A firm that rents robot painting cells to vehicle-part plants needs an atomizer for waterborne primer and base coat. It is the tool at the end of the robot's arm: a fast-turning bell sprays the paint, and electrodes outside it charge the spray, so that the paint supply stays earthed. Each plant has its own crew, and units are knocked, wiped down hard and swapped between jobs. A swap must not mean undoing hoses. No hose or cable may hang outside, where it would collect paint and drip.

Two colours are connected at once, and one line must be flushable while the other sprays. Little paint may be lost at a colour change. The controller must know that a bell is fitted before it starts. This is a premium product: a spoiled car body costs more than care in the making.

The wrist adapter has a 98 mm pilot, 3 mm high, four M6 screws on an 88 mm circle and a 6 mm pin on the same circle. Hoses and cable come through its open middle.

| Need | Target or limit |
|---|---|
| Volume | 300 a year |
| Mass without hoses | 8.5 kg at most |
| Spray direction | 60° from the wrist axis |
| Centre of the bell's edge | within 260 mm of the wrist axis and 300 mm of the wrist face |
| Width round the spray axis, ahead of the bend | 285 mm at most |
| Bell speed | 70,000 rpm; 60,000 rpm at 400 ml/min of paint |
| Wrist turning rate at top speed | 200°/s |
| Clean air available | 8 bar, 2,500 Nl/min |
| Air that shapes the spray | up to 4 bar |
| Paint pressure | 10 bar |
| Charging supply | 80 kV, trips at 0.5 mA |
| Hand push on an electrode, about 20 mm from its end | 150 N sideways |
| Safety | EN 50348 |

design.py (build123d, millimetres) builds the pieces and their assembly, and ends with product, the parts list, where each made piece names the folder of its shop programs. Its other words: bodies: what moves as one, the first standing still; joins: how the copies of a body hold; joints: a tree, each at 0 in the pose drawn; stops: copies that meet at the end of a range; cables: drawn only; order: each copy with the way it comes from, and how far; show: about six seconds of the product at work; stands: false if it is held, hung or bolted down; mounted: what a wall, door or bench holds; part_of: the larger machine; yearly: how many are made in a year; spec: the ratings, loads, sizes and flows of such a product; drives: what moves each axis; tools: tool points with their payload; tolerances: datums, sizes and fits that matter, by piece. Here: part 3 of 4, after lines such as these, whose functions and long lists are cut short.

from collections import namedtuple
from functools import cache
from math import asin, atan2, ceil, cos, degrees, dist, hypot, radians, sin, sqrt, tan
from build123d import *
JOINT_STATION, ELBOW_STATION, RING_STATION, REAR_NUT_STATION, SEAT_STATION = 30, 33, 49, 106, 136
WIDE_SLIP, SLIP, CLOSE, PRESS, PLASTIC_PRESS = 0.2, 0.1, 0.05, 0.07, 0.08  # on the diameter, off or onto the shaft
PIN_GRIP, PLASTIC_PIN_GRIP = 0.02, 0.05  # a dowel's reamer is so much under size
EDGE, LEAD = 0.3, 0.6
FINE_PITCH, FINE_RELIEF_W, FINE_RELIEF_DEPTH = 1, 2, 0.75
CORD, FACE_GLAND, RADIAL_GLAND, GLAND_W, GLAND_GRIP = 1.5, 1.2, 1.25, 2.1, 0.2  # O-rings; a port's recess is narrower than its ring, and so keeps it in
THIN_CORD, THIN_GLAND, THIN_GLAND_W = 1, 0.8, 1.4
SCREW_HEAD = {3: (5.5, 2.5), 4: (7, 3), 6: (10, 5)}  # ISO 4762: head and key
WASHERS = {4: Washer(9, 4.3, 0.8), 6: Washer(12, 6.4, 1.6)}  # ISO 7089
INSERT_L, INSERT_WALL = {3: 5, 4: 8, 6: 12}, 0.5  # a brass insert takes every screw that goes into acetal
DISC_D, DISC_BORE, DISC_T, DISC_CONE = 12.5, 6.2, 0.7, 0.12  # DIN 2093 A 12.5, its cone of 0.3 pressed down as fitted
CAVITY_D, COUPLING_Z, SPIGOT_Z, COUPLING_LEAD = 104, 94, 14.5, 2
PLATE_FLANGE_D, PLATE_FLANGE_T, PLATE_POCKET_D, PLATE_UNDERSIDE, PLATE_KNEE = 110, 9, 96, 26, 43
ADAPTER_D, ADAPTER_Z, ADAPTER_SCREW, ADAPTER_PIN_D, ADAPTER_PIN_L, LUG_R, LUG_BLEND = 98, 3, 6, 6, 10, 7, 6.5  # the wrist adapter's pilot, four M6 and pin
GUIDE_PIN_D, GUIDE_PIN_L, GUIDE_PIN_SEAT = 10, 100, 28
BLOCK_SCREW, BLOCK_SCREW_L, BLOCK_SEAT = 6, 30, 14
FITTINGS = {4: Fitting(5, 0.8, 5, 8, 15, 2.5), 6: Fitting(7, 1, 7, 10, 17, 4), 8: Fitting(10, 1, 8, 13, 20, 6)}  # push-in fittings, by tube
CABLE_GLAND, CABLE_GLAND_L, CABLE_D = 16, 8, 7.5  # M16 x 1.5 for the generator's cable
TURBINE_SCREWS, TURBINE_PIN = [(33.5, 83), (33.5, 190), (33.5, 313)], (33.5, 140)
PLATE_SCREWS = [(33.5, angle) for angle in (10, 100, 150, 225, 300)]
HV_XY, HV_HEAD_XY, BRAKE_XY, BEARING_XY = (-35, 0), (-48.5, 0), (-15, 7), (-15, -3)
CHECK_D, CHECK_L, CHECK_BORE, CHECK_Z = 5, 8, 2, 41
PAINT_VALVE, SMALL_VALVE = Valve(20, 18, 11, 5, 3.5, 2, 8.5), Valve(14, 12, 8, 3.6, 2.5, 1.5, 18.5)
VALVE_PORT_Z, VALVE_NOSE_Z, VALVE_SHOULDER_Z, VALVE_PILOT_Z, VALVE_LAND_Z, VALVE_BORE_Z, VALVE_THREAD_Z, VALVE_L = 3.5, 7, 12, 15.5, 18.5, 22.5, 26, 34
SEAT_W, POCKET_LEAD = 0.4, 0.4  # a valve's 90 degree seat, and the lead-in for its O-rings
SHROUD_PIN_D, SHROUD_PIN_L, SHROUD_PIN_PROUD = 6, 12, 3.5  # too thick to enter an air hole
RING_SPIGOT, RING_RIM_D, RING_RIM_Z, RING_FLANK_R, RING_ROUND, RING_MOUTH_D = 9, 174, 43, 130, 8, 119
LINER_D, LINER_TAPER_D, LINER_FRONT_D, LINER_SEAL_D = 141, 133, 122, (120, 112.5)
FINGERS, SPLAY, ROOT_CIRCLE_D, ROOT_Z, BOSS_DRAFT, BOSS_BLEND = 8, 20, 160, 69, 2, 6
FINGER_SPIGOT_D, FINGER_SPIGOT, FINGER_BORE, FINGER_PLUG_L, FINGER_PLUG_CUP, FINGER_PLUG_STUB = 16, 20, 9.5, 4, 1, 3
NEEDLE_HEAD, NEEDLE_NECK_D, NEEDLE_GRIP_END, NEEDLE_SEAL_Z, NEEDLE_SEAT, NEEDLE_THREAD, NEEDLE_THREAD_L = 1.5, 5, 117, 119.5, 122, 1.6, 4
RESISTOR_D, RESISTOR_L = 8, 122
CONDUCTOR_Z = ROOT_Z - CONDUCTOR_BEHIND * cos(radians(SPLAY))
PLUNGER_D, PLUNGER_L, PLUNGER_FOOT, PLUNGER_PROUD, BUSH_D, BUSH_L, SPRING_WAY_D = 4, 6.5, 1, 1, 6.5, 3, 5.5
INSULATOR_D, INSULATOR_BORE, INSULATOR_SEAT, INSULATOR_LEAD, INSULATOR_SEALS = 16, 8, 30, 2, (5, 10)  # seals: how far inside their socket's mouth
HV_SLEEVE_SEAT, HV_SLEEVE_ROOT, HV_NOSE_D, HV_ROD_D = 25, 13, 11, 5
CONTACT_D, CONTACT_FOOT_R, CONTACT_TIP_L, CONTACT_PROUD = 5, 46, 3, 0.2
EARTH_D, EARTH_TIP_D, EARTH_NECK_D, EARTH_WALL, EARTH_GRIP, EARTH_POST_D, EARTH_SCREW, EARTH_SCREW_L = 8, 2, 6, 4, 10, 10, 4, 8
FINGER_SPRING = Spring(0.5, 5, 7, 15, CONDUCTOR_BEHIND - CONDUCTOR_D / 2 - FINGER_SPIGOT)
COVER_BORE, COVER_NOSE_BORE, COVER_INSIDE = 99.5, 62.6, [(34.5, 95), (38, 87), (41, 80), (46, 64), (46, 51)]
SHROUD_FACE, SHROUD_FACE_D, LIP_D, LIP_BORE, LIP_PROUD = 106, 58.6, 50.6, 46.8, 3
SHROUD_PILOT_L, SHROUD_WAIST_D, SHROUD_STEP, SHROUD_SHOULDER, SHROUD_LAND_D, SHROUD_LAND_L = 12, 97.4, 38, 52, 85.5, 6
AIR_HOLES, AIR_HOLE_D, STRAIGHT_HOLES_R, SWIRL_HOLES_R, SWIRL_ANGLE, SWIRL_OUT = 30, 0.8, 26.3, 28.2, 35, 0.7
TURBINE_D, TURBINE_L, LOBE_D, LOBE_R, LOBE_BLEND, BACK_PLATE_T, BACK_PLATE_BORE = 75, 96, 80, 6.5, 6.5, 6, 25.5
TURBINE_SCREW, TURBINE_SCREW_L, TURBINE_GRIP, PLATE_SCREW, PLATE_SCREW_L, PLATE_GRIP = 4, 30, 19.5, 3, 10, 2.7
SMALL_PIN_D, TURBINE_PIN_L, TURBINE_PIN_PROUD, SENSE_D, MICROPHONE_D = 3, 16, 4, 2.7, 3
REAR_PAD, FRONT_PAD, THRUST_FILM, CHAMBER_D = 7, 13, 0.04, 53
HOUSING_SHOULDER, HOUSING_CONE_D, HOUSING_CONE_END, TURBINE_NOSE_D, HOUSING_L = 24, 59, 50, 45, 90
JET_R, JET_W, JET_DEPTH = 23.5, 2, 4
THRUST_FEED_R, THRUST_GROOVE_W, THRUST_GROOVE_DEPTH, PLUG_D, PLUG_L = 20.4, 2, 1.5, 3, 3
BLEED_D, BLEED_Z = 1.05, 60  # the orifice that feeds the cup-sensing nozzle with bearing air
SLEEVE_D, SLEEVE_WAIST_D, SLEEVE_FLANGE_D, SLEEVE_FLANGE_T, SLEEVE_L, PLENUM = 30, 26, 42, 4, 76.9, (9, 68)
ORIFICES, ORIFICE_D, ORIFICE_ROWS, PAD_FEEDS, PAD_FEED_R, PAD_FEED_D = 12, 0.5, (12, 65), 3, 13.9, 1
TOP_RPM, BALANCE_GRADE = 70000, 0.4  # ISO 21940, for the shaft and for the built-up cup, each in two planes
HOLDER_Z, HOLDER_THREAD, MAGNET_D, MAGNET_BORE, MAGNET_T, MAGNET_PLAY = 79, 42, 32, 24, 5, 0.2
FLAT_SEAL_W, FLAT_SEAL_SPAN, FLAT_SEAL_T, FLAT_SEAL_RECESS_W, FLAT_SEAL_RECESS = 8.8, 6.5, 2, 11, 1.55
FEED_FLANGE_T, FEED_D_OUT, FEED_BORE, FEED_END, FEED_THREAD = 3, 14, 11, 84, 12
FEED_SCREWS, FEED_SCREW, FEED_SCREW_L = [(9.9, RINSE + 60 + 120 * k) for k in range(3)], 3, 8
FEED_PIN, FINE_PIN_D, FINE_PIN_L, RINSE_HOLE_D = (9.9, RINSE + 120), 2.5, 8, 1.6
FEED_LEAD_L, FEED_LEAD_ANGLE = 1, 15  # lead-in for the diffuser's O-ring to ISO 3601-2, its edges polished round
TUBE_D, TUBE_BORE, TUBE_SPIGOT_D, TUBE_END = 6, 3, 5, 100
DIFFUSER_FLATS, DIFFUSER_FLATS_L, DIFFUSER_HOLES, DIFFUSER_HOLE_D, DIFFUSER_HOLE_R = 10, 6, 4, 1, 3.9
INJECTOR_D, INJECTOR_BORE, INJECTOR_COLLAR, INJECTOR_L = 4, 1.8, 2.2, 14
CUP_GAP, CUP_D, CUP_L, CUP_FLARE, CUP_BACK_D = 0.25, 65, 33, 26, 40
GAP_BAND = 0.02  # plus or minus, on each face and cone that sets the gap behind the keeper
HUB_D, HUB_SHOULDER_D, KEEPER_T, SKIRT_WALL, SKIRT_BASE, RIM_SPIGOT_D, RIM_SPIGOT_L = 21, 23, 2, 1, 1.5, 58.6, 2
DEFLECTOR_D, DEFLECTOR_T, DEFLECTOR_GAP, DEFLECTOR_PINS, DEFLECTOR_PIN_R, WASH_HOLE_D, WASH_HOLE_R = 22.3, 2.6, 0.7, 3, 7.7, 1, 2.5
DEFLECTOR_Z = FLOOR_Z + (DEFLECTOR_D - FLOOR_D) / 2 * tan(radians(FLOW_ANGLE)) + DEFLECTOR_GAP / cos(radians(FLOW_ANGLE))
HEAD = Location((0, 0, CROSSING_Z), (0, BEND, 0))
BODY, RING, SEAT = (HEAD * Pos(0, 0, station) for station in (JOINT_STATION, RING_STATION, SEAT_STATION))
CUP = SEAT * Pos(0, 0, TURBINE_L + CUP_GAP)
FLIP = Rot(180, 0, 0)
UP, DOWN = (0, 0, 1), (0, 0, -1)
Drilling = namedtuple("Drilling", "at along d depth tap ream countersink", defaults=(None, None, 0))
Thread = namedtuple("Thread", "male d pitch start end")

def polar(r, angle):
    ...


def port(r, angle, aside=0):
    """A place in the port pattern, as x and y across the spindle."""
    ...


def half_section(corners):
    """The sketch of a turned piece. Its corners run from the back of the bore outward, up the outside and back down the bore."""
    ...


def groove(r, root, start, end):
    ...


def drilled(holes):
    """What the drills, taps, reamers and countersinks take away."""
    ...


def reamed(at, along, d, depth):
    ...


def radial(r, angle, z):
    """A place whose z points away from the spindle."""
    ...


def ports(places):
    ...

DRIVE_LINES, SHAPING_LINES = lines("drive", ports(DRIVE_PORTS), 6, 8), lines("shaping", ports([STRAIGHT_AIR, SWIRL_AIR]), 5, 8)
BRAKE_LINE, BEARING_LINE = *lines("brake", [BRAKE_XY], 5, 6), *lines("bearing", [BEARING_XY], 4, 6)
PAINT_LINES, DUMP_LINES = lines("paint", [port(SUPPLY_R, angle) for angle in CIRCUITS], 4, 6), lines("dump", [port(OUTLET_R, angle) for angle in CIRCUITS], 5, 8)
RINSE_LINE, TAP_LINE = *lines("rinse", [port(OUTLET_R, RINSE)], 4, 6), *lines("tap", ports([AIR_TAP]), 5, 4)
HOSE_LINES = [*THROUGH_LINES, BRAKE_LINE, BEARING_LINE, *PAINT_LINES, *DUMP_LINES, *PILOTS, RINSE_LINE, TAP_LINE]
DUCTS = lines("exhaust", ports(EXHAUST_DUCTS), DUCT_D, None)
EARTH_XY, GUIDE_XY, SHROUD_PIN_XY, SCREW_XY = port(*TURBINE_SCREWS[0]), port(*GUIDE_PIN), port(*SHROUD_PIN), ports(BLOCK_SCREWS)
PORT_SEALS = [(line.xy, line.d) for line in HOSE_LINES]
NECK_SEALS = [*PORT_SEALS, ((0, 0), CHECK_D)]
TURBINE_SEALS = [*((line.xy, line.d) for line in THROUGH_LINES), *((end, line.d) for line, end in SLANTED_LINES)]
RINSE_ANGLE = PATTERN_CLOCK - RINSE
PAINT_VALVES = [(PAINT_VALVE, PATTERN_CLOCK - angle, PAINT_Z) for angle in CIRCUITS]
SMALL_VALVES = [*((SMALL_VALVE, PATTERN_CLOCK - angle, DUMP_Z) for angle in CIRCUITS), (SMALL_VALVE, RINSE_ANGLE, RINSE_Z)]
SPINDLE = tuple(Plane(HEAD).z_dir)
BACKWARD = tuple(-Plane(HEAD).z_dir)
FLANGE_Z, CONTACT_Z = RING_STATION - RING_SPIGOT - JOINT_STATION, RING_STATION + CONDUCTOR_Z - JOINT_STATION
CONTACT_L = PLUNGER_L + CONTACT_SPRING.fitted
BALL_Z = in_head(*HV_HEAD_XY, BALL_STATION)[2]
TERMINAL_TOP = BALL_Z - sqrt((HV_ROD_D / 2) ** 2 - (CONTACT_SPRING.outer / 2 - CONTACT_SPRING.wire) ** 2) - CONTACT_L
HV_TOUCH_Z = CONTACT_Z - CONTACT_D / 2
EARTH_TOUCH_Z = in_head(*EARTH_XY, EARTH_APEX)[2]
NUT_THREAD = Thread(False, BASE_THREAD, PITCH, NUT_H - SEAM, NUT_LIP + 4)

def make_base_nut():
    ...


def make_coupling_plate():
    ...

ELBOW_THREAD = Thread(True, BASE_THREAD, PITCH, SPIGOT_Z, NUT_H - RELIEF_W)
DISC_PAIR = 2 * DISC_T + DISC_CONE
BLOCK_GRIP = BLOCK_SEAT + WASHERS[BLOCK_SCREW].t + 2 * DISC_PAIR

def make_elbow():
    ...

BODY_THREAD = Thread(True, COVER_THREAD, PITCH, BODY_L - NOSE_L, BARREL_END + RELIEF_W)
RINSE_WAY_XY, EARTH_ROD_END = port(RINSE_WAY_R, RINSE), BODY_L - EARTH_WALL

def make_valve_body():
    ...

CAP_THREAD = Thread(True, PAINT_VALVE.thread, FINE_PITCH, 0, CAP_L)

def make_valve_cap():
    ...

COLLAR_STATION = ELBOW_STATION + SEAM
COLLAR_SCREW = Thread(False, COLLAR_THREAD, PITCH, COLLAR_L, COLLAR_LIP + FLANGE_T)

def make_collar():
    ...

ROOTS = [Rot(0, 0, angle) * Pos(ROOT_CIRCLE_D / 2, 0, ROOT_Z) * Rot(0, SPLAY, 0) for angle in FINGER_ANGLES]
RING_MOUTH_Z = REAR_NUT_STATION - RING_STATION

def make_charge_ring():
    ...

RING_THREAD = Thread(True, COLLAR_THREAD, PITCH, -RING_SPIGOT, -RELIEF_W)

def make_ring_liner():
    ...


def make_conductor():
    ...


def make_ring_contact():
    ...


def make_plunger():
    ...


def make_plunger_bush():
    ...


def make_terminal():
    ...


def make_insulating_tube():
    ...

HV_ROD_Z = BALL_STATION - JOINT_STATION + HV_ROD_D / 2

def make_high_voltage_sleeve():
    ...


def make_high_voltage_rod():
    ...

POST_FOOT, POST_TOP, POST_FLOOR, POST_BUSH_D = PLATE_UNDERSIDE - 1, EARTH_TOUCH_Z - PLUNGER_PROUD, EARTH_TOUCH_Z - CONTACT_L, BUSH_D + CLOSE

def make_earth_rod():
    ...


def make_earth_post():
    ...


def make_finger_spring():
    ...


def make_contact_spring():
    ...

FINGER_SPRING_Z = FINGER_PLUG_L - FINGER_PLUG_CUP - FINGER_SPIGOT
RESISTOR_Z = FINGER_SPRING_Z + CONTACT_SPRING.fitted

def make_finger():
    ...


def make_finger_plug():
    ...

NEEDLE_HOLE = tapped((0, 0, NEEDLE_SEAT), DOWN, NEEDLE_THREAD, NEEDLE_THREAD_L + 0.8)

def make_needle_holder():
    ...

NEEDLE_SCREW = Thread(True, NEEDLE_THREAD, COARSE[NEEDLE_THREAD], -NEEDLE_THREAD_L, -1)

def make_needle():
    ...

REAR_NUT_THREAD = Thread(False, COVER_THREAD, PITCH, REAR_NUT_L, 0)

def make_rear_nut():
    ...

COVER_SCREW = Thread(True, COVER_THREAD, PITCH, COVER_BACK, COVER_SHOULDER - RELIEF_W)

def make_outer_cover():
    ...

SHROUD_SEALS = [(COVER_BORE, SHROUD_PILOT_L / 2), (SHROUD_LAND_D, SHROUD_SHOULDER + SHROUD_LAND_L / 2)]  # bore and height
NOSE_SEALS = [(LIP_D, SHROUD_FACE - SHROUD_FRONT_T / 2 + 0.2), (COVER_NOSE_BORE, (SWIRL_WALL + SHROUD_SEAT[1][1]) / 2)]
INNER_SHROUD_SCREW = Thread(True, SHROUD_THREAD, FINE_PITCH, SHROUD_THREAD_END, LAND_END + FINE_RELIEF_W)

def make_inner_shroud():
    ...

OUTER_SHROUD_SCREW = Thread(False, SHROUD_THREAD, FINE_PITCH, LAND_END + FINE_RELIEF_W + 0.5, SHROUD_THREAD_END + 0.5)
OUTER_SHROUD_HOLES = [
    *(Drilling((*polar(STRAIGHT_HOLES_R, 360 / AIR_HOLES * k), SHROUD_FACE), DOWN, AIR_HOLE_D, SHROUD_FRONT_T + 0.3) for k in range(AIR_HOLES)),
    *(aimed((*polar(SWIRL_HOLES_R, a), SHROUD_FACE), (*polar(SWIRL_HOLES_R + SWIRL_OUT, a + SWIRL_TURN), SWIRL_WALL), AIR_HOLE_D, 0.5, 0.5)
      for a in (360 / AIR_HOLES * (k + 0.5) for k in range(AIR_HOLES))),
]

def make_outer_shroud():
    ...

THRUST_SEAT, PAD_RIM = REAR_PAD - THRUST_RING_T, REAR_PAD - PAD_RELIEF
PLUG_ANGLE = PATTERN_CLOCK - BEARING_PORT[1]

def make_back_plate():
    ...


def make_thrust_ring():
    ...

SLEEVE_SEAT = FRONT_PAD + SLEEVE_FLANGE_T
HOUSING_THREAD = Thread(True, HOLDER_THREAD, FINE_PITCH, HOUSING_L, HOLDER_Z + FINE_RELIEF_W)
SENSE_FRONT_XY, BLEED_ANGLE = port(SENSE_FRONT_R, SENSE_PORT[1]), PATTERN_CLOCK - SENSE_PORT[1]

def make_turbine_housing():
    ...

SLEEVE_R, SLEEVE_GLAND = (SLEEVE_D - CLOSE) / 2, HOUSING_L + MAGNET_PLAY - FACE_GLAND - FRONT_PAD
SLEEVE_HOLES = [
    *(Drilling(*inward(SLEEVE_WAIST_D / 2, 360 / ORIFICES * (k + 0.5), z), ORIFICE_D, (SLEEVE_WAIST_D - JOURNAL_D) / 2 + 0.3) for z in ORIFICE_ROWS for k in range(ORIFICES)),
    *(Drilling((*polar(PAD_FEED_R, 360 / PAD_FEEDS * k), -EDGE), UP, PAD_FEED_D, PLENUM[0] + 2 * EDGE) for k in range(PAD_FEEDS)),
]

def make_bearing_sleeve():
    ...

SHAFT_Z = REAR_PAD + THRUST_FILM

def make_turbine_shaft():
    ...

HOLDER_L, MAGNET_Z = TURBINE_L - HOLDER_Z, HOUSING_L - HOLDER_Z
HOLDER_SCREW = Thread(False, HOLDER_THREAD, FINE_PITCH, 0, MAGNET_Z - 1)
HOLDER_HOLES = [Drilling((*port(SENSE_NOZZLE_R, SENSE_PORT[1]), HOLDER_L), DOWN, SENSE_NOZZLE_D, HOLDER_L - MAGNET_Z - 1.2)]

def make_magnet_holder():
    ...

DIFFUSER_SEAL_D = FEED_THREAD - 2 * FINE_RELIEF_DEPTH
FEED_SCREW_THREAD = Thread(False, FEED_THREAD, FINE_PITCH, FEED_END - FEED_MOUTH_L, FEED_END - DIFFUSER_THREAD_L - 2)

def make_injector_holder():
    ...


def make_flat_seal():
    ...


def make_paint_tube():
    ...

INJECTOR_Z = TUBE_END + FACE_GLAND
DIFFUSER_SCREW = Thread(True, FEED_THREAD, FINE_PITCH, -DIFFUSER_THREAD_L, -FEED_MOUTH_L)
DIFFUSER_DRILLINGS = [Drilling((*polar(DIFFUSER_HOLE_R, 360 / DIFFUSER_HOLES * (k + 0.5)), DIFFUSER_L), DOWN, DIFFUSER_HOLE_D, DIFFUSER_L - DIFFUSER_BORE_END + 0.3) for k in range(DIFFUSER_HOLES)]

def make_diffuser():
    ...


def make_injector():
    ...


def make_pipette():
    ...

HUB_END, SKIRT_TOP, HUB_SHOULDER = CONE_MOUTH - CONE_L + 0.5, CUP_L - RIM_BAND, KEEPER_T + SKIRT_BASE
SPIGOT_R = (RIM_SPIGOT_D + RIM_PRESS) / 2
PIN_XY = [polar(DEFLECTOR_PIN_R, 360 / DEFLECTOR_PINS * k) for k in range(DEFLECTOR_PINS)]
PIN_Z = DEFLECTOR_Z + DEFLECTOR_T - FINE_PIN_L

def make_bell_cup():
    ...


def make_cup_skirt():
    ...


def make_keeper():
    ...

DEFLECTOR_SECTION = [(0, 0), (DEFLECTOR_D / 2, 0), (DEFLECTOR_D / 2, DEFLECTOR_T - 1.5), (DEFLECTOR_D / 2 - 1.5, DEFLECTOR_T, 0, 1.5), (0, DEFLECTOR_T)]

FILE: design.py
DEFLECTOR_HOLES = [
    *(reamed((*xy, DEFLECTOR_T), DOWN, FINE_PIN_D - PIN_GRIP, DEFLECTOR_T + 0.5) for xy in PIN_XY),
    *(Drilling((*polar(WASH_HOLE_R, 360 / DEFLECTOR_PINS * (k + 0.5)), DEFLECTOR_T), DOWN, WASH_HOLE_D, DEFLECTOR_T + 0.3) for k in range(DEFLECTOR_PINS)),
]


def make_deflector():
    with BuildPart() as deflector:
        revolve(half_section(DEFLECTOR_SECTION), Axis.Z)
        add(drilled(DEFLECTOR_HOLES), mode=Mode.SUBTRACT)
    return deflector.part


# ---- Bought parts
def make_screw(d, length):
    head, key = SCREW_HEAD[d]
    with BuildPart() as screw:
        revolve(half_section([(0, -length), (d / 2, -length, 0.12 * d), (d / 2, 0), (head / 2, 0), (head / 2, d, 0.09 * d), (0, d)]), Axis.Z)
        with BuildSketch(Plane.XY.offset(d)):
            RegularPolygon(key / 2, 6, major_radius=False)
        extrude(amount=-0.55 * d, mode=Mode.SUBTRACT)
    return screw.part


def make_plug():
    with BuildPart() as plug:
        revolve(half_section([(0, -PLUG_L), (PLUG_D / 2, -PLUG_L, 0.36), (PLUG_D / 2, 0), (0, 0)]), Axis.Z)
        with BuildSketch():
            RegularPolygon(PLUG_D / 4, 6, major_radius=False)
        extrude(amount=-1.2, mode=Mode.SUBTRACT)
    return plug.part


def make_dowel(d, length):
    with BuildPart() as dowel:
        revolve(half_section([(0, 0), (d / 2, 0, d / 10), (d / 2, length, d / 10), (0, length)]), Axis.Z)
    return dowel.part


def make_o_ring(bore, cord=CORD):
    with BuildPart() as ring:
        Torus((bore + cord) / 2, cord / 2)
    return ring.part


def make_magnet():
    with BuildPart() as magnet:
        revolve(half_section([(MAGNET_BORE / 2, 0), (MAGNET_D / 2, 0, EDGE), (MAGNET_D / 2, MAGNET_T, LEAD), (MAGNET_BORE / 2, MAGNET_T)]), Axis.Z)
    return magnet.part


def make_resistor():
    r, cap = RESISTOR_D / 2, 6
    with BuildPart() as resistor:
        revolve(half_section([(0, 0), (r, 0, 0.2), *groove(r, r - 0.25, cap, RESISTOR_L - cap), (r, RESISTOR_L, 0.2), (0, RESISTOR_L)]), Axis.Z)
    return resistor.part


def make_washer(d):
    with BuildPart() as washer:
        with BuildSketch():
            Circle(WASHERS[d].d / 2)
            Circle(WASHERS[d].bore / 2, mode=Mode.SUBTRACT)
        extrude(amount=WASHERS[d].t)
    return washer.part


def make_disc_spring():
    with BuildPart() as disc:
        revolve(half_section([(DISC_BORE / 2, DISC_CONE), (DISC_D / 2, 0), (DISC_D / 2, DISC_T), (DISC_BORE / 2, DISC_T + DISC_CONE)]), Axis.Z)
    return disc.part


def make_insert(d):
    with BuildPart() as insert:
        with BuildSketch():
            Circle(d / 2 + INSERT_WALL)
            Circle(d / 2, mode=Mode.SUBTRACT)
        extrude(amount=-INSERT_L[d])
    return insert.part


def make_ball():
    with BuildPart() as ball:
        Sphere(HV_ROD_D / 2)
    return ball.part


def make_fitting(tube):
    """It is screwed in by a key through its bore, so it needs no room for a spanner. Its collet and its two seals are not drawn"""
    thread, _, thread_l, d, length, key = FITTINGS[tube]
    with BuildPart() as fitting:
        revolve(half_section([
            (key / 2 - SLIP, -thread_l), (thread / 2, -thread_l, 0.5), (thread / 2, 0), (d / 2, 0, EDGE), (d / 2, length - 2.5, EDGE), (tube / 2 + 0.6, length - 2.5),
            (tube / 2 + 0.6, length - 1), (d / 2, length - 1), (d / 2, length, EDGE), (tube / 2, length, EDGE), (tube / 2, 3), (key / 2 - SLIP, 3)]), Axis.Z)
        with BuildSketch(Plane.XY.offset(3)):
            RegularPolygon(key / 2, 6, major_radius=False)
        extrude(amount=-3, mode=Mode.SUBTRACT)
    return fitting.part


def make_cable_gland():
    flats, nut_h, neck_d, dome_d, dome_z, height = 19, 3.5, 15.2, 21.3, 5.5, 25
    with BuildPart() as gland:
        with BuildSketch():
            RegularPolygon(flats / 2, 6, major_radius=False)
        extrude(amount=nut_h)
        revolve(half_section([
            (0, -CABLE_GLAND_L), (CABLE_GLAND / 2, -CABLE_GLAND_L), (CABLE_GLAND / 2, 0), (neck_d / 2, 0), (neck_d / 2, dome_z), (dome_d / 2, dome_z),
            (dome_d / 2, height - 6), (neck_d / 2, height, 0, 8), (0, height)]), Axis.Z)
        Hole(CABLE_D / 2)
    return gland.part


def make_check_valve():
    """Its ball and spring are not drawn"""
    with BuildPart() as valve:
        revolve(half_section([(CHECK_BORE / 2, 0), (CHECK_D / 2, 0, EDGE), (CHECK_D / 2, CHECK_L, EDGE), (CHECK_BORE / 2, CHECK_L)]), Axis.Z)
    return valve.part


NOSE_SEAL_Z, LAND_SEAL_Z, PISTON_Z, CYLINDER_TOP = VALVE_NOSE_Z + 2.4, VALVE_LAND_Z + 1.8, VALVE_PILOT_Z + 1.5, VALVE_L - 4


def make_valve_case(valve):
    """Pilot air enters at the waist, under the piston; the closing spring is inside."""
    nose, land, waist, cylinder = (valve.nose - SLIP) / 2, (valve.bore - SLIP) / 2, valve.bore / 2 - 1, valve.bore / 2 - 2.2
    with BuildPart() as case:
        revolve(half_section([
            ((valve.stem + CLOSE) / 2, VALVE_NOSE_Z), (nose, VALVE_NOSE_Z, EDGE), *groove(nose, valve.nose / 2 - RADIAL_GLAND, NOSE_SEAL_Z - GLAND_W / 2, NOSE_SEAL_Z + GLAND_W / 2),
            (nose, VALVE_SHOULDER_Z), (waist, VALVE_SHOULDER_Z), (waist, VALVE_LAND_Z), (land, VALVE_LAND_Z),
            *groove(land, valve.bore / 2 - RADIAL_GLAND, LAND_SEAL_Z - GLAND_W / 2, LAND_SEAL_Z + GLAND_W / 2), (land, VALVE_THREAD_Z),
            (valve.thread / 2, VALVE_THREAD_Z, LEAD), (valve.thread / 2, VALVE_L, LEAD), (0, VALVE_L), (0, CYLINDER_TOP), (cylinder, CYLINDER_TOP),
            (cylinder, PISTON_Z - 3), ((valve.stem + CLOSE) / 2, PISTON_Z - 3)]), Axis.Z)
        with BuildSketch(Plane.XY.offset(VALVE_L)):
            RegularPolygon(valve.thread / 5, 6, major_radius=False)
        extrude(amount=-3, mode=Mode.SUBTRACT)
        with Locations(Location((0, 0, PISTON_Z - 1.5), (0, 90, 0))):
            Cylinder(1, valve.bore, mode=Mode.SUBTRACT)
    return case.part


def make_valve_needle(valve):
    stem, seat, piston, top = valve.stem / 2, valve.seat / 2 + SEAT_W, valve.bore / 2 - 2.2 - CLOSE / 2, CYLINDER_TOP - valve.stroke
    with BuildPart() as needle:
        revolve(half_section([
            (0, -0.8), (seat - 0.8, -0.8), (stem, stem - seat), (stem, PISTON_Z), (piston, PISTON_Z), (piston, PISTON_Z + 3), (stem, PISTON_Z + 3), (stem, top), (0, top)]), Axis.Z)
    return needle.part


def at(xy, z):
    return Pos(*xy, z)


def valve_places(valves):
    return [BODY * radial(valve.r, angle, z) for valve, angle, z in valves]


PAINT_PLACES, SMALL_PLACES = valve_places(PAINT_VALVES), valve_places(SMALL_VALVES)
FINGER_PLACES = [RING * root for root in ROOTS]
HV_SLEEVE = BODY * at(HV_HEAD_XY, 0)
# Each plunger's nose, with z toward what it touches: the terminal, the ring contact and the earth rod.
CONTACT_PLACES = [at(HV_XY, TERMINAL_TOP) * FLIP, HV_SLEEVE * Pos(0, 0, HV_TOUCH_Z), at(EARTH_XY, EARTH_TOUCH_Z)]

INSULATOR_SEAL_PLACES = [mouth * Pos(0, 0, z) for mouth in (at(HV_XY, COUPLING_Z), HV_SLEEVE * Pos(0, 0, FLANGE_Z - 1)) for z in INSULATOR_SEALS]
DISC_PLACES = [Pos(0, 0, BLOCK_GRIP - DISC_PAIR) * place for place in (FLIP * Pos(0, 0, DISC_T), FLIP, Location(), Pos(0, 0, DISC_T))]
SEAL_JOINTS = {  # the face that holds the rings, the sign of z into it, and the rings
    "coupling": (Pos(0, 0, COUPLING_Z), -1, PORT_SEALS), "neck": (BODY, 1, NECK_SEALS), "turbine": (SEAT, -1, TURBINE_SEALS),
}


def port_seals(d):
    """The O-rings of one size, as joint and place."""
    return [(joint, face * at(xy, side * FACE_GLAND / 2)) for joint, (face, side, seals) in SEAL_JOINTS.items() for xy, bore in seals if bore == d]


def fitting_places(tube):
    return [at(line.foot, PLATE_UNDERSIDE) * FLIP for line in HOSE_LINES if line.tube == tube]


if __name__ == "__main__":
    washer, disc, cap, inserts = make_washer(BLOCK_SCREW), make_disc_spring(), make_valve_cap(), {d: make_insert(d) for d in INSERT_L}
    contact_spring, plunger, bush = make_contact_spring(), make_plunger(), make_plunger_bush()
    finger, finger_plug, finger_spring, resistor = make_finger(), make_finger_plug(), make_finger_spring(), make_resistor()
    needle, needle_holder, needle_ring = make_needle(), make_needle_holder(), make_o_ring(NEEDLE_NECK_D - 2 * THIN_GLAND, THIN_CORD)
    block_screw, turbine_screw = make_screw(BLOCK_SCREW, BLOCK_SCREW_L), make_screw(TURBINE_SCREW, TURBINE_SCREW_L)
    plate_screw, feed_screw = make_screw(PLATE_SCREW, PLATE_SCREW_L), make_screw(FEED_SCREW, FEED_SCREW_L)
    fine_pin, thin_ring, plug = make_dowel(FINE_PIN_D, FINE_PIN_L), make_o_ring(TURBINE_SCREW, THIN_CORD), make_plug()
    paint_case, paint_needle, small_case, small_needle = (make(valve) for valve in (PAINT_VALVE, SMALL_VALVE) for make in (make_valve_case, make_valve_needle))
    rings, fittings = {d: make_o_ring(d) for d in (4, 5, 6)}, {tube: make_fitting(tube) for tube in FITTINGS}
    radial_rings = {d: make_o_ring(d - 2 * RADIAL_GLAND) for d in (PAINT_VALVE.bore, PAINT_VALVE.nose, SMALL_VALVE.bore, SMALL_VALVE.nose, INSULATOR_D, COVER_BORE, SHROUD_LAND_D)}
    assembly = Compound(children=[
        Location() * make_elbow(),  # Elbow-1
        Location() * make_base_nut(),  # Base nut-1
        Location() * make_coupling_plate(),  # Coupling plate-1
        *[place * fittings[4] for place in fitting_places(4)],  # Small fitting
        *[place * fittings[6] for place in fitting_places(6)],  # Medium fitting
        *[place * fittings[8] for place in fitting_places(8)],  # Large fitting
        at(GUIDE_XY, COUPLING_Z - GUIDE_PIN_SEAT) * make_dowel(GUIDE_PIN_D, GUIDE_PIN_L),  # Guide pin-1
        *[BODY * at(xy, 0) * inserts[BLOCK_SCREW] for xy in SCREW_XY],  # Large insert
        *[at(xy, ADAPTER_Z) * FLIP * inserts[ADAPTER_SCREW] for xy in SCREW_XY],  # Large insert
        *[BODY * at(xy, BLOCK_SEAT) * washer for xy in SCREW_XY],  # Block washer
        *[BODY * at(xy, 0) * place * disc for place in DISC_PLACES for xy in SCREW_XY],  # Disc spring
        *[BODY * at(xy, BLOCK_GRIP) * block_screw for xy in SCREW_XY],  # Block screw
        *[place * rings[4] for _, place in port_seals(4)],  # Small port O-ring
        *[place * rings[5] for _, place in port_seals(5)],  # Medium port O-ring
        *[place * rings[6] for _, place in port_seals(6)],  # Drive port O-ring
        at(HV_XY, PLATE_UNDERSIDE) * FLIP * make_cable_gland(),  # Cable gland-1
        at(HV_XY, 0) * make_insulating_tube(),  # Insulating tube-1
        at(HV_XY, TERMINAL_TOP) * make_terminal(),  # Terminal-1
        at(HV_XY, BALL_Z) * make_ball(),  # Contact ball-1
        HV_SLEEVE * make_high_voltage_sleeve(),  # High voltage sleeve-1
        HV_SLEEVE * Pos(0, 0, HV_ROD_Z) * make_high_voltage_rod(),  # High voltage rod-1
        *[place * radial_rings[INSULATOR_D] for place in INSULATOR_SEAL_PLACES],  # Insulator O-ring
        *[place * Pos(0, 0, -CONTACT_L) * contact_spring for place in CONTACT_PLACES],  # Contact spring
        *[place * Pos(0, 0, -PLUNGER_L) * plunger for place in CONTACT_PLACES],  # Contact plunger
        *[place * Pos(0, 0, -PLUNGER_PROUD - BUSH_L) * bush for place in CONTACT_PLACES],  # Plunger bush
        BODY * at(EARTH_XY, 0) * make_earth_rod(),  # Earth rod-1
        at(EARTH_XY, 0) * make_earth_post(),  # Earth post-1
        at(EARTH_XY, POST_FOOT) * FLIP * make_washer(EARTH_SCREW),  # Earth washer-1
        at(EARTH_XY, POST_FOOT - WASHERS[EARTH_SCREW].t) * FLIP * make_screw(EARTH_SCREW, EARTH_SCREW_L),  # Earth screw-1
        BODY * make_valve_body(),  # Valve body-1
        *[place * paint_case for place in PAINT_PLACES],  # Paint valve case
        *[place * paint_needle for place in PAINT_PLACES],  # Paint valve needle
        *[place * Pos(0, 0, LAND_SEAL_Z) * radial_rings[PAINT_VALVE.bore] for place in PAINT_PLACES],  # Paint valve O-ring
        *[place * Pos(0, 0, NOSE_SEAL_Z) * radial_rings[PAINT_VALVE.nose] for place in PAINT_PLACES],  # Paint valve nose O-ring
        *[place * small_case for place in SMALL_PLACES],  # Small valve case
        *[place * small_needle for place in SMALL_PLACES],  # Small valve needle
        *[place * Pos(0, 0, LAND_SEAL_Z) * radial_rings[SMALL_VALVE.bore] for place in SMALL_PLACES],  # Small valve O-ring
        *[place * Pos(0, 0, NOSE_SEAL_Z) * radial_rings[SMALL_VALVE.nose] for place in SMALL_PLACES],  # Small valve nose O-ring
        *[place * Pos(0, 0, VALVE_L) * cap for place in PAINT_PLACES],  # Valve cap
        BODY * Pos(0, 0, CHECK_Z) * make_check_valve(),  # Check valve-1
        *[SEAT * at(xy, 0) * inserts[TURBINE_SCREW] for xy in ports(TURBINE_SCREWS[1:])],  # Medium insert
        *[SEAT * at(xy, 0) * inserts[FEED_SCREW] for xy in ports(FEED_SCREWS)],  # Small insert
        HEAD * Pos(0, 0, COLLAR_STATION) * make_collar(),  # Collar-1
        RING * make_charge_ring(),  # Charge ring-1
        RING * make_ring_liner(),  # Ring liner-1
        RING * Pos(0, 0, FACE_GLAND / 2 - RING_SPIGOT) * make_o_ring(LINER_SEAL_D[0] - CORD),  # Flange O-ring-1
        RING * Pos(0, 0, RING_MOUTH_Z - FACE_GLAND / 2) * make_o_ring(LINER_SEAL_D[1] - CORD),  # Rear nut O-ring-1
        RING * Pos(0, 0, CONDUCTOR_Z) * make_conductor(),  # Conductor-1
        RING * radial(CONTACT_FOOT_R, 180, CONDUCTOR_Z) * make_ring_contact(),  # Ring contact-1
        *[place * finger for place in FINGER_PLACES],  # Finger
        *[place * needle_holder for place in FINGER_PLACES],  # Needle holder
        *[place * Pos(0, 0, NEEDLE_SEAL_Z) * needle_ring for place in FINGER_PLACES],  # Needle O-ring
        *[place * Pos(0, 0, NEEDLE_SEAT) * needle for place in FINGER_PLACES],  # Needle
        *[place * Pos(0, 0, RESISTOR_Z) * resistor for place in FINGER_PLACES],  # Resistor
        *[place * Pos(0, 0, FINGER_SPRING_Z) * contact_spring for place in FINGER_PLACES],  # Contact spring
        *[place * Pos(0, 0, -FINGER_SPIGOT) * finger_plug for place in FINGER_PLACES],  # Finger plug
        *[place * Pos(0, 0, -FINGER_SPIGOT - FINGER_SPRING.fitted) * finger_spring for place in FINGER_PLACES],  # Finger spring
        SEAT * at(RINSE_WAY_XY, -FLAT_SEAL_RECESS) * make_pipette(),  # Pipette-1
        SEAT * Location((0, 0, -(FLAT_SEAL_RECESS + FLAT_SEAL_T) / 2), (0, 0, RINSE_ANGLE)) * make_flat_seal(),  # Flat seal-1
        SEAT * make_injector_holder(),  # Injector holder-1
        SEAT * make_paint_tube(),  # Paint tube-1
        *[SEAT * at(port(*p), FEED_FLANGE_T) * feed_screw for p in FEED_SCREWS],  # Holder screw
        SEAT * at(port(*FEED_PIN), FEED_FLANGE_T - FINE_PIN_L) * fine_pin,  # Fine pin-1
        SEAT * Pos(0, 0, FEED_END) * make_diffuser(),  # Diffuser-1
        SEAT * Pos(0, 0, FEED_END - FEED_LEAD_L - FINE_RELIEF_W / 2) * make_o_ring(DIFFUSER_SEAL_D, THIN_CORD),  # Diffuser O-ring-1
        SEAT * Pos(0, 0, INJECTOR_Z) * make_injector(),  # Injector-1
        SEAT * Pos(0, 0, TUBE_END + FACE_GLAND / 2) * make_o_ring(TUBE_BORE),  # Injector O-ring-1
        SEAT * make_back_plate(),  # Back plate-1
        SEAT * Pos(0, 0, THRUST_SEAT) * make_thrust_ring(),  # Thrust ring-1
        SEAT * radial(TURBINE_D / 2 - SLIP, PLUG_ANGLE, BACK_PLATE_T / 2) * plug,  # Air way plug-1
        SEAT * make_turbine_housing(),  # Turbine housing-1
        SEAT * radial(TURBINE_NOSE_D / 2 - SLIP, BLEED_ANGLE, BLEED_Z) * plug,  # Air way plug-2
        SEAT * Pos(0, 0, FRONT_PAD) * make_bearing_sleeve(),  # Bearing sleeve-1
        SEAT * Pos(0, 0, SHAFT_Z) * make_turbine_shaft(),  # Turbine shaft-1
        SEAT * Pos(0, 0, HOLDER_Z) * make_magnet_holder(),  # Magnet holder-1
        SEAT * Pos(0, 0, HOUSING_L + MAGNET_PLAY) * make_magnet(),  # Cup magnet-1
        SEAT * Pos(0, 0, FRONT_PAD + SLEEVE_GLAND + FACE_GLAND / 2) * make_o_ring(SLEEVE_WAIST_D),  # Magnet O-ring-1
        *[SEAT * at(port(*p), BACK_PLATE_T - PLATE_GRIP) * FLIP * plate_screw for p in PLATE_SCREWS],  # Plate screw
        *[SEAT * at(port(*p), TURBINE_GRIP) * turbine_screw for p in TURBINE_SCREWS],  # Turbine screw
        *[SEAT * at(port(*p), BACK_PLATE_T + THIN_GLAND / 2) * thin_ring for p in TURBINE_SCREWS],  # Thin O-ring
        SEAT * at(port(*TURBINE_PIN), -TURBINE_PIN_PROUD) * make_dowel(SMALL_PIN_D, TURBINE_PIN_L),  # Turbine pin-1
        SEAT * at(SHROUD_PIN_XY, SHROUD_PIN_PROUD - SHROUD_PIN_L) * make_dowel(SHROUD_PIN_D, SHROUD_PIN_L),  # Shroud pin-1
        SEAT * make_inner_shroud(),  # Inner shroud-1
        SEAT * Pos(0, 0, SHROUD_SEALS[0][1]) * radial_rings[COVER_BORE],  # Cover O-ring-1
        SEAT * Pos(0, 0, SHROUD_SEALS[1][1]) * radial_rings[SHROUD_LAND_D],  # Shroud O-ring-1
        SEAT * Pos(0, 0, NOSE_SEALS[0][1]) * make_o_ring(LIP_D - 2 * THIN_GLAND, THIN_CORD),  # Lip O-ring-1
        SEAT * make_outer_shroud(),  # Outer shroud-1
        SEAT * Pos(0, 0, NOSE_SEALS[1][1]) * make_o_ring(COVER_NOSE_BORE - 2 * THIN_GLAND, THIN_CORD),  # Cover nose O-ring-1
        HEAD * Pos(0, 0, REAR_NUT_STATION) * make_rear_nut(),  # Rear nut-1
        SEAT * make_outer_cover(),  # Outer cover-1
        CUP * make_bell_cup(),  # Bell cup-1
        CUP * make_cup_skirt(),  # Cup skirt-1
        CUP * make_keeper(),  # Keeper-1
        CUP * Pos(0, 0, DEFLECTOR_Z) * make_deflector(),  # Deflector-1
        *[CUP * at(xy, PIN_Z) * fine_pin for xy in PIN_XY],  # Fine pin
    ])


# ---- The product
def copies(name, last, first=1):
    return [f"{name}-{k}" for k in range(first, last + 1)]


def listed(*threads):
    return [{"male": t.male, "d": t.d, "pitch": t.pitch, "from": [0, 0, t.start], "to": [0, 0, t.end]} for t in threads]


def made(name, material, finish, **more):
    return {name: {"folder": name.lower().replace(" ", "_"), "material": material, "finish": finish, **more}}


def placed(*faces):
    """Faces of a turned piece, each as (r, z), that lie within GAP_BAND of their place from its back face."""
    return {"features": [{"at": [r, 0, z], "place": GAP_BAND} for r, z in faces]}


def o_ring(bore, cord=CORD):
    return {"bought": f"ORING {bore:g}x{cord:g}", "material": "rubber FKM", "finish": "black rubber"}


def cartridge(kind, valve, grams):
    unit = {"bought": f"{kind} valve cartridge M{valve.thread}x1, 2/2 normally closed, air-piloted actuator, 10 bar", "material": "stainless steel 316", "finish": "stainless steel"}
    thread = Thread(True, valve.thread, FINE_PITCH, VALVE_THREAD_Z, VALVE_L)
    return {f"{kind.capitalize()} valve case": {**unit, "grams": grams[0], "threads": listed(thread)}, f"{kind.capitalize()} valve needle": {**unit, "grams": grams[1]}}


def point(place, x=0, y=0, z=0):
    return list((place * Pos(x, y, z)).position)


def way(place, sign=1):
    return list(Plane(place).z_dir * sign)


def put(names, towards, travel):
    return {"put": [names] if isinstance(names, str) else names, "from": list(towards), "travel": travel}


def seal_names(joint):
    return [f"{name} port O-ring-{k}" for name, d in (("Small", 4), ("Medium", 5), ("Drive", 6)) for k, (own, _) in enumerate(port_seals(d), 1) if own == joint]


def valve_steps(kind, k, place):
    return [
        {"group": f"{kind} valve {k}", "steps": [
            {"put": [f"{kind} valve case-{k}", f"{kind} valve needle-{k}"]},
            put(f"{kind} valve O-ring-{k}", way(place, -1), 25), put(f"{kind} valve nose O-ring-{k}", way(place, -1), 15)]},
        put(f"@{kind} valve {k}", way(place), 45),
    ]


def contact_steps(k, travel):
    return [put(f"{name}-{k}", way(CONTACT_PLACES[k - 1]), travel) for name in ("Contact spring", "Contact plunger", "Plunger bush")]


def finger_steps(k, place):
    out, back = way(place), way(place, -1)
    return [
        {"group": f"finger {k}", "steps": [
            {"put": [f"Finger-{k}"]},
            {"group": f"needle holder {k}", "steps": [{"put": [f"Needle holder-{k}"]}, put(f"Needle O-ring-{k}", out, 6)]}, put(f"@needle holder {k}", back, 145),
            put(f"Resistor-{k}", back, 135), put(f"Contact spring-{len(CONTACT_PLACES) + k}", back, 12), put(f"Finger plug-{k}", back, 8), put(f"Finger spring-{k}", back, 6)]},
        put(f"@finger {k}", out, 35),
        put(f"Needle-{k}", out, 15),
    ]


def fitting(tube):
    thread, pitch, thread_l = FITTINGS[tube][:3]
    return {
        "bought": f"round push-in fitting M{thread}x{pitch:g} for tube {tube}, internal hexagon, FKM face seal, 16 bar", "material": "stainless steel 316", "finish": "stainless steel",
        "threads": listed(Thread(True, thread, pitch, 0, -thread_l)),
    }


def hose_end(line):
    return [*line.foot, PLATE_UNDERSIDE - FITTINGS[line.tube].length + 1]


def flow(medium, bar, line, out, bore, valve=None, stroke=0):
    return {"of": medium, "bar": bar, "in": hose_end(line), "out": out, "bore": bore, **({"open": {valve: stroke}, "shut": {valve: 0}} if valve else {})}


ACETAL, ALUMINIUM, STAINLESS, BRASS = "acetal (POM)", "aluminium 6061-T6", "stainless steel 316", "brass C360"
BLACK, WHITE = "black plastic", "white plastic"
VALVES = [  # joint, kind, copy, place, size, force that the pilot air has over the spring in N
    *((f"paint valve {k}", "Paint", k, PAINT_PLACES[k - 1], PAINT_VALVE, 40) for k in (1, 2)),
    *((f"dump valve {k}", "Small", k, SMALL_PLACES[k - 1], SMALL_VALVE, 12) for k in (1, 2)),
    ("rinse valve", "Small", 3, SMALL_PLACES[2], SMALL_VALVE, 12),
]
FITTING_SIZES, INSERT_SIZES = {"Small": 4, "Medium": 6, "Large": 8}, {"Small": FEED_SCREW, "Medium": TURBINE_SCREW, "Large": BLOCK_SCREW}
FITTING_NAMES = [name for size, tube in FITTING_SIZES.items() for name in copies(f"{size} fitting", len(fitting_places(tube)))]
ELBOW_INSERTS, PLATE_INSERTS, BODY_INSERTS = copies("Large insert", 4), copies("Large insert", 8, 5), [*copies("Medium insert", 2), *copies("Small insert", 3)]
FINGER_NUMBERS = range(1, FINGERS + 1)
EXHAUST, NOZZLE = [*DUCTS[0].foot, PLATE_UNDERSIDE + 1], point(SEAT, z=INJECTOR_Z + INJECTOR_L - 1)


def inside(frame, hole, depth):
    return point(frame, *(Vector(hole.at) + Vector(hole.along) * depth))


FLOWS = [
    *(flow("air", 5.5, line, EXHAUST, JET_W) for line in [*DRIVE_LINES, BRAKE_LINE]),  # both drive jets and the brake jet, through the buckets
    flow("air", 6, BEARING_LINE, inside(SEAT * Pos(0, 0, FRONT_PAD), SLEEVE_HOLES[0], 1), ORIFICE_D),
    flow("air", 6, BEARING_LINE, inside(SEAT * Pos(0, 0, HOLDER_Z), HOLDER_HOLES[0], 1), BLEED_D),
    flow("air", 4, SHAPING_LINES[0], inside(SEAT, OUTER_SHROUD_HOLES[0], 1), AIR_HOLE_D),
    flow("air", 4, SHAPING_LINES[1], inside(SEAT, OUTER_SHROUD_HOLES[-1], 2), AIR_HOLE_D),
    *(flow("water-based paint", 10, line, NOZZLE, 1, f"paint valve {k}", PAINT_VALVE.stroke) for k, line in enumerate(PAINT_LINES, 1)),
    *(flow("water-based paint", 10, line, hose_end(dump), 1, f"dump valve {k}", SMALL_VALVE.stroke) for k, (line, dump) in enumerate(zip(PAINT_LINES, DUMP_LINES), 1)),
    flow("water", 6, RINSE_LINE, inside(SEAT * Pos(0, 0, FEED_END), DIFFUSER_DRILLINGS[0], 1), DIFFUSER_HOLE_D, "rinse valve", SMALL_VALVE.stroke),
    flow("water", 6, RINSE_LINE, NOZZLE, 1, "rinse valve", SMALL_VALVE.stroke),
]

product = {
    "name": "Robotic rotary bell paint atomizer with external charge electrodes",
    "yearly": 300,
    "part_of": "painting robot",
    "stands": False,
    "mounted": ["Coupling plate-1"],
    "pieces": {
        **made("Elbow", ACETAL, BLACK, threads=listed(ELBOW_THREAD)),
        **made("Base nut", ACETAL, BLACK, threads=listed(NUT_THREAD)),
        **made("Coupling plate", ACETAL, BLACK),
        **made("Insulating tube", ACETAL, WHITE),
        **made("Terminal", BRASS, "brass"),
        **made("High voltage sleeve", ACETAL, WHITE),
        **made("High voltage rod", BRASS, "brass"),
        **made("Earth rod", BRASS, "brass"),
        **made("Earth post", BRASS, "brass"),
        **made("Plunger bush", BRASS, "brass"),
        **made("Valve body", ACETAL, BLACK, threads=listed(BODY_THREAD)),
        **made("Valve cap", ACETAL, BLACK, threads=listed(CAP_THREAD)),
        **made("Contact spring", "stainless steel 304", "stainless steel"),
        **made("Contact plunger", BRASS, "brass"),
        **made("Collar", ACETAL, WHITE, threads=listed(COLLAR_SCREW)),
        # Ring and fingers are acetal: PTFE would soil less, but would yield under a hand's push on a finger
        **made("Charge ring", ACETAL, WHITE),
        **made("Ring liner", ACETAL, WHITE, threads=listed(RING_THREAD)),
        **made("Conductor", "phosphor bronze", "bronze", flexible=True),
        **made("Ring contact", BRASS, "brass"),
        **made("Finger", ACETAL, WHITE),
        **made("Finger plug", BRASS, "brass"),
        **made("Needle holder", "stainless steel 303", "stainless steel", threads=listed(Thread(False, *NEEDLE_HOLE.tap[:2], NEEDLE_SEAT, NEEDLE_SEAT - NEEDLE_HOLE.tap[2]))),
        **made("Needle", "stainless steel 303", "stainless steel", threads=listed(NEEDLE_SCREW)),
        **made("Finger spring", "stainless steel 304", "stainless steel"),
        **made("Pipette", ACETAL, WHITE),
        **made("Flat seal", "rubber FKM", "black rubber"),
        **made("Injector holder", STAINLESS, "stainless steel", threads=listed(FEED_SCREW_THREAD)),
        **made("Paint tube", STAINLESS, "stainless steel"),
        **made("Diffuser", STAINLESS, "stainless steel", threads=listed(DIFFUSER_SCREW)),
        **made("Injector", STAINLESS, "stainless steel"),
        **made("Back plate", ALUMINIUM, "aluminium"),
        **made("Thrust ring", "phosphor bronze", "bronze"),
        **made("Turbine housing", ALUMINIUM, "aluminium", threads=listed(HOUSING_THREAD)),
        **made("Bearing sleeve", "phosphor bronze", "bronze"),
        **made("Turbine shaft", "stainless steel 420", "stainless steel"),
        **made("Magnet holder", ALUMINIUM, "aluminium", threads=listed(HOLDER_SCREW)),
        **made("Inner shroud", ACETAL, BLACK, threads=listed(INNER_SHROUD_SCREW)),
        **made("Outer shroud", ACETAL, BLACK, threads=listed(OUTER_SHROUD_SCREW)),
        **made("Rear nut", ACETAL, WHITE, threads=listed(REAR_NUT_THREAD)),
        **made("Outer cover", ACETAL, WHITE, threads=listed(COVER_SCREW)),
        **made("Bell cup", "aluminium 7075-T6", "polished aluminium"),
        **made("Cup skirt", "aluminium 7075-T6", "polished aluminium"),
        **made("Keeper", "stainless steel 420", "stainless steel"),
        **made("Deflector", "aluminium 7075-T6", "polished aluminium"),
        **cartridge("paint", PAINT_VALVE, (28, 7)),
        **cartridge("small", SMALL_VALVE, (14, 3)),
        **{f"{size} fitting": fitting(tube) for size, tube in FITTING_SIZES.items()},
        **{f"{size} insert": {"bought": f"INSERT M{d}x{INSERT_L[d]}", "material": "brass", "finish": "brass"} for size, d in INSERT_SIZES.items()},
        **{name: {"bought": f"ISO7089 M{d}", "material": STAINLESS, "finish": "stainless steel"} for name, d in (("Block washer", BLOCK_SCREW), ("Earth washer", EARTH_SCREW))},
        "Disc spring": {"bought": f"disc spring DIN 2093 A, {DISC_D} x {DISC_BORE} x {DISC_T}, 660 N", "material": "stainless spring steel 301", "finish": "stainless steel"},
        "Cable gland": {"bought": f"GLAND M{CABLE_GLAND}", "material": "PA6", "finish": "black plastic"},
        "Contact ball": {"bought": f"BALL {HV_ROD_D}", "material": STAINLESS, "finish": "stainless steel"},
        "Check valve": {"bought": f"press-in check valve {CHECK_D} x {CHECK_L}, opens at 0.5 bar, 20 bar", "material": STAINLESS, "finish": "stainless steel", "grams": 1},
        # One resistor stays under its 12 W at the generator's whole 0.5 mA, and an earthed needle draws 1.7 mA, which trips the generator.
        "Resistor": {"bought": f"high-voltage film resistor 47 megohm 12 W, {RESISTOR_D} x {RESISTOR_L}, with end caps", "material": "ceramic", "finish": "dark blue paint", "grams": 16},
        # The magnet's maker grinds it to this size to order
        "Cup magnet": {"bought": f"ring magnet {MAGNET_D} x {MAGNET_BORE} x {MAGNET_T}, magnetised along, neodymium", "finish": "nickel", "grams": 13},
        **{name: {"bought": f"ISO4762 M{d}x{length}", "material": STAINLESS, "finish": "stainless steel"} for name, d, length in (
            ("Block screw", BLOCK_SCREW, BLOCK_SCREW_L), ("Turbine screw", TURBINE_SCREW, TURBINE_SCREW_L), ("Plate screw", PLATE_SCREW, PLATE_SCREW_L),
            ("Holder screw", FEED_SCREW, FEED_SCREW_L), ("Earth screw", EARTH_SCREW, EARTH_SCREW_L))},
        **{name: {"bought": f"ISO2338 {d}x{length}", "material": STAINLESS, "finish": "stainless steel"} for name, d, length in (
            ("Guide pin", GUIDE_PIN_D, GUIDE_PIN_L), ("Shroud pin", SHROUD_PIN_D, SHROUD_PIN_L),
            ("Turbine pin", SMALL_PIN_D, TURBINE_PIN_L), ("Fine pin", FINE_PIN_D, FINE_PIN_L))},
        "Air way plug": {"bought": f"ISO4026 M{PLUG_D}x{PLUG_L}", "material": STAINLESS, "finish": "stainless steel"},
        "Small port O-ring": o_ring(4), "Medium port O-ring": o_ring(5), "Drive port O-ring": o_ring(6),
        "Thin O-ring": o_ring(TURBINE_SCREW, THIN_CORD), "Diffuser O-ring": o_ring(DIFFUSER_SEAL_D, THIN_CORD),
        "Injector O-ring": o_ring(TUBE_BORE), "Magnet O-ring": o_ring(SLEEVE_WAIST_D), "Needle O-ring": o_ring(NEEDLE_NECK_D - 2 * THIN_GLAND, THIN_CORD),
        "Flange O-ring": o_ring(LINER_SEAL_D[0] - CORD), "Rear nut O-ring": o_ring(LINER_SEAL_D[1] - CORD),

        "Lip O-ring": o_ring(LIP_D - 2 * THIN_GLAND, THIN_CORD), "Cover nose O-ring": o_ring(COVER_NOSE_BORE - 2 * THIN_GLAND, THIN_CORD),
        **{name: o_ring(bore - 2 * RADIAL_GLAND) for name, bore in (
            ("Paint valve O-ring", PAINT_VALVE.bore), ("Paint valve nose O-ring", PAINT_VALVE.nose), ("Small valve O-ring", SMALL_VALVE.bore),
            ("Small valve nose O-ring", SMALL_VALVE.nose), ("Insulator O-ring", INSULATOR_D), ("Cover O-ring", COVER_BORE), ("Shroud O-ring", SHROUD_LAND_D))},
    },
    "bodies": {
        "frame": ["Elbow-1"],
        "rotor": ["Turbine shaft-1", "Bell cup-1", "Cup skirt-1", "Keeper-1", "Deflector-1", *copies("Fine pin", 4, 2)],
        **{f"{name} needle": [f"{kind} valve needle-{k}"] for name, kind, k, *_ in VALVES},
    },
    # The plate screws, the air way plugs and the magnet holder have thread locker
    "joins": [
        *([name, "Coupling plate-1", "press"] for name in ("Guide pin-1", "Earth post-1", *PLATE_INSERTS)), ["Terminal-1", "Insulating tube-1", "press"],
        *([name, "Elbow-1", "press"] for name in ("Plunger bush-1", *ELBOW_INSERTS)), ["Plunger bush-2", "High voltage sleeve-1", "press"], ["Plunger bush-3", "Earth post-1", "press"],
        *([name, "Valve body-1", "press"] for name in ("Earth rod-1", "Check valve-1", "Shroud pin-1", "Pipette-1", *BODY_INSERTS)),
        ["Insulating tube-1", "Coupling plate-1", "weld"], ["High voltage sleeve-1", "Elbow-1", "weld"],
        *([name, "Charge ring-1", "weld"] for name in ("Ring liner-1", *copies("Finger", FINGERS))), ["Ring contact-1", "Ring liner-1", "press"],
        *([f"{name}-{k}", f"Finger-{k}", "press"] for k in FINGER_NUMBERS for name in ("Needle holder", "Finger plug")),
        ["Paint tube-1", "Injector holder-1", "weld"], ["Fine pin-1", "Injector holder-1", "press"],
        ["Bearing sleeve-1", "Turbine housing-1", "glue"], ["Thrust ring-1", "Back plate-1", "glue"], ["Turbine pin-1", "Back plate-1", "press"],
        ["Cup magnet-1", "Magnet holder-1", "glue"], ["Cup skirt-1", "Bell cup-1", "press"], ["Keeper-1", "Bell cup-1", "press"],
        # Neither of the two is the magnet: it stands still in its holder and pulls the keeper with about 35 N, and the cone carries the torque
        ["Bell cup-1", "Turbine shaft-1", "magnet"],
        *([pin, other, "press"] for pin in copies("Fine pin", 4, 2) for other in ("Bell cup-1", "Deflector-1")),
    ],
    "tolerances": {
        "together": [["Bell cup", "Deflector"]],
        # The fits that keep skirt and keeper tight at full speed
        "Bell cup": {"features": [{"at": [(HUB_D + PRESS) / 2, 0, KEEPER_T], "size": "h6"}, {"at": [SPIGOT_R, 0, SKIRT_TOP - RIM_SPIGOT_L / 2], "size": "h6"}]},
        "Cup skirt": {"features": [{"at": [HUB_D / 2, 0, KEEPER_T + SKIRT_BASE / 2], "size": "H6"}, {"at": [RIM_SPIGOT_D / 2, 0, SKIRT_TOP - RIM_SPIGOT_L / 2], "size": "H6"}]},
        # The faces that set the gap behind the keeper
        "Turbine housing": placed((SLEEVE_FLANGE_D / 2 - 1, SLEEVE_SEAT), (TURBINE_NOSE_D / 2 - 0.5, HOLDER_Z)),
        "Bearing sleeve": placed((SLEEVE_FLANGE_D / 2 - 1, SLEEVE_FLANGE_T)),
        "Magnet holder": placed((MAGNET_D / 2, HOLDER_L)),
    },
    "joints": [
        {"name": "spindle", "type": "hinge", "on": "frame", "moves": "rotor", "at": point(SEAT, z=TURBINE_L / 2), "axis": list(SPINDLE)},
        *({"name": name, "type": "slide", "on": "frame", "moves": f"{name} needle", "at": point(place, z=VALVE_SHOULDER_Z), "axis": way(place), "range": [0, valve.stroke]}
          for name, _, _, place, valve, _ in VALVES),
    ],
    "stops": [stop for name, kind, k, _, valve, _ in VALVES for stop in (
        {"joint": name, "at": 0, "between": [f"{kind} valve needle-{k}", "Valve body-1"]},
        {"joint": name, "at": valve.stroke, "between": [f"{kind} valve needle-{k}", f"{kind} valve case-{k}"]})],
    "drives": [
        # Air turbine: 0.11 N m at 60,000 rpm, 70,000 rpm at most. Its brake is an opposed jet, which slows it and does not hold it
        {"joint": "spindle", "by": ["Turbine housing-1", "Turbine shaft-1"], "rated": 0.11, "peak": 0.2, "speed": TOP_RPM * 6, "brake": True},
        *({"joint": name, "by": [f"{kind} valve case-{k}", f"{kind} valve needle-{k}"], "rated": force, "peak": 1.5 * force, "speed": 100} for name, kind, k, _, _, force in VALVES),
    ],
    "tools": [{"on": "Bell cup-1", "at": point(CUP, z=CUP_L), "payload_kg": 0}],
    # Supplies, all from the cabinet through the coupling plate; its stop circuit cuts voltage, paint and drive air and leaves the bearing air on.
    # - 80 kV, trip at 0.5 mA: the generator's cable is held by the gland and plugs into Terminal-1, 118 mm up its well. From there solid contacts carry it, and the base nut and the collar make them.
    #   The cable's end, the insulating tube, the high-voltage sleeve and the ring's bore are fitted with silicone-free dielectric grease.
    # - Earth: ions return to the cup, and across the air film to the turbine; back plate and Turbine screw-1, earth rod, plunger, earth post, and the lead's eye under Earth screw-1. The paint earths the injector and the valves.
    # - Bearing air 6 bar, 160 l/min; drive air to 5.5 bar, 700 Nl/min, and brake air: the spindle.
    #   A 100 l tank behind a check valve backs up bearing, brake and microphone air. Two switches cut the drive air and turn on the brake: at 7 bar of supply ahead of the tank, and at 5.5 bar of bearing air.
    # - Microphone air 1 bar, in and out: speed, one pulse a turn. Cup-sensing tap and shaping-air tap: dead-ended hoses to pressure switches in the cabinet.
    #   Bearing air feeds the cup's nozzle; its tap reads over 1.5 bar with the cup seated, and under 0.6 without one.
    # - Five pilots, 8 bar: the valves. Two shaping airs, 600 Nl/min each, and two compensation airs.
    "cables": [],
    "order": [
        {"put": ["Elbow-1"]},
        put(ELBOW_INSERTS, SPINDLE, 18),
        put("High voltage sleeve-1", SPINDLE, 32),
        put(copies("Insulator O-ring", 4, 3), SPINDLE, 45),
        put("Contact ball-1", DOWN, 165), *contact_steps(1, 165),
        put("High voltage rod-1", SPINDLE, 100), *contact_steps(2, 15),
        {"group": "valve block", "steps": [
            {"put": ["Valve body-1"]},
            put(["Earth rod-1", "Check valve-1"], BACKWARD, 110),
            put(["Shroud pin-1", "Pipette-1", *BODY_INSERTS], SPINDLE, 18),
            put("Collar-1", BACKWARD, 35),
            put(seal_names("neck"), BACKWARD, 20)]},
        put("@valve block", SPINDLE, 75),
        put(copies("Block washer", 4), SPINDLE, 95),
        *(put(copies("Disc spring", k + 4, k + 1), SPINDLE, 95) for k in range(0, 4 * len(DISC_PLACES), 4)),
        put(copies("Block screw", 4), SPINDLE, 125),
        put("Flat seal-1", SPINDLE, 10),
        {"group": "feed", "steps": [{"put": ["Injector holder-1"]}, put("Paint tube-1", SPINDLE, 92), put("Fine pin-1", BACKWARD, 8)]},
        put("@feed", SPINDLE, 15),
        put(copies("Holder screw", 3), SPINDLE, 110),
        {"group": "nozzle", "steps": [{"put": ["Diffuser-1"]}, put("Diffuser O-ring-1", BACKWARD, 17), put("Injector-1", BACKWARD, 50), put("Injector O-ring-1", BACKWARD, 35)]},
        put("@nozzle", SPINDLE, 35),
        put(seal_names("turbine"), SPINDLE, 8),
        # The shaft comes balanced.
        {"group": "turbine", "steps": [
            {"put": ["Turbine housing-1"]}, put("Air way plug-2", way(SEAT * radial(0, BLEED_ANGLE, 0)), 6),
            put("Bearing sleeve-1", BACKWARD, 85), put("Turbine shaft-1", BACKWARD, 95), put(copies("Thin O-ring", 3), BACKWARD, 5),
            {"group": "back plate", "steps": [
                {"put": ["Back plate-1"]}, put("Thrust ring-1", SPINDLE, 5), put("Air way plug-1", way(SEAT * radial(0, PLUG_ANGLE, 0)), 6),
                put("Turbine pin-1", BACKWARD, 15)]},
            put("@back plate", BACKWARD, 12), put(copies("Plate screw", 5), BACKWARD, 18), put("Magnet O-ring-1", SPINDLE, 10),
            {"group": "magnet", "steps": [{"put": ["Magnet holder-1"]}, put("Cup magnet-1", BACKWARD, 20)]}, put("@magnet", SPINDLE, 20)]},
        put("@turbine", SPINDLE, 125),
        put(copies("Turbine screw", 3), SPINDLE, 110),
        # The electrode passes over the turbine, so that the valves are changed with that in place.
        *(step for _, kind, k, place, _, _ in VALVES for step in valve_steps(kind, k, place)),
        *(put(f"Valve cap-{k}", way(place), 15) for k, place in enumerate(PAINT_PLACES, 1)),
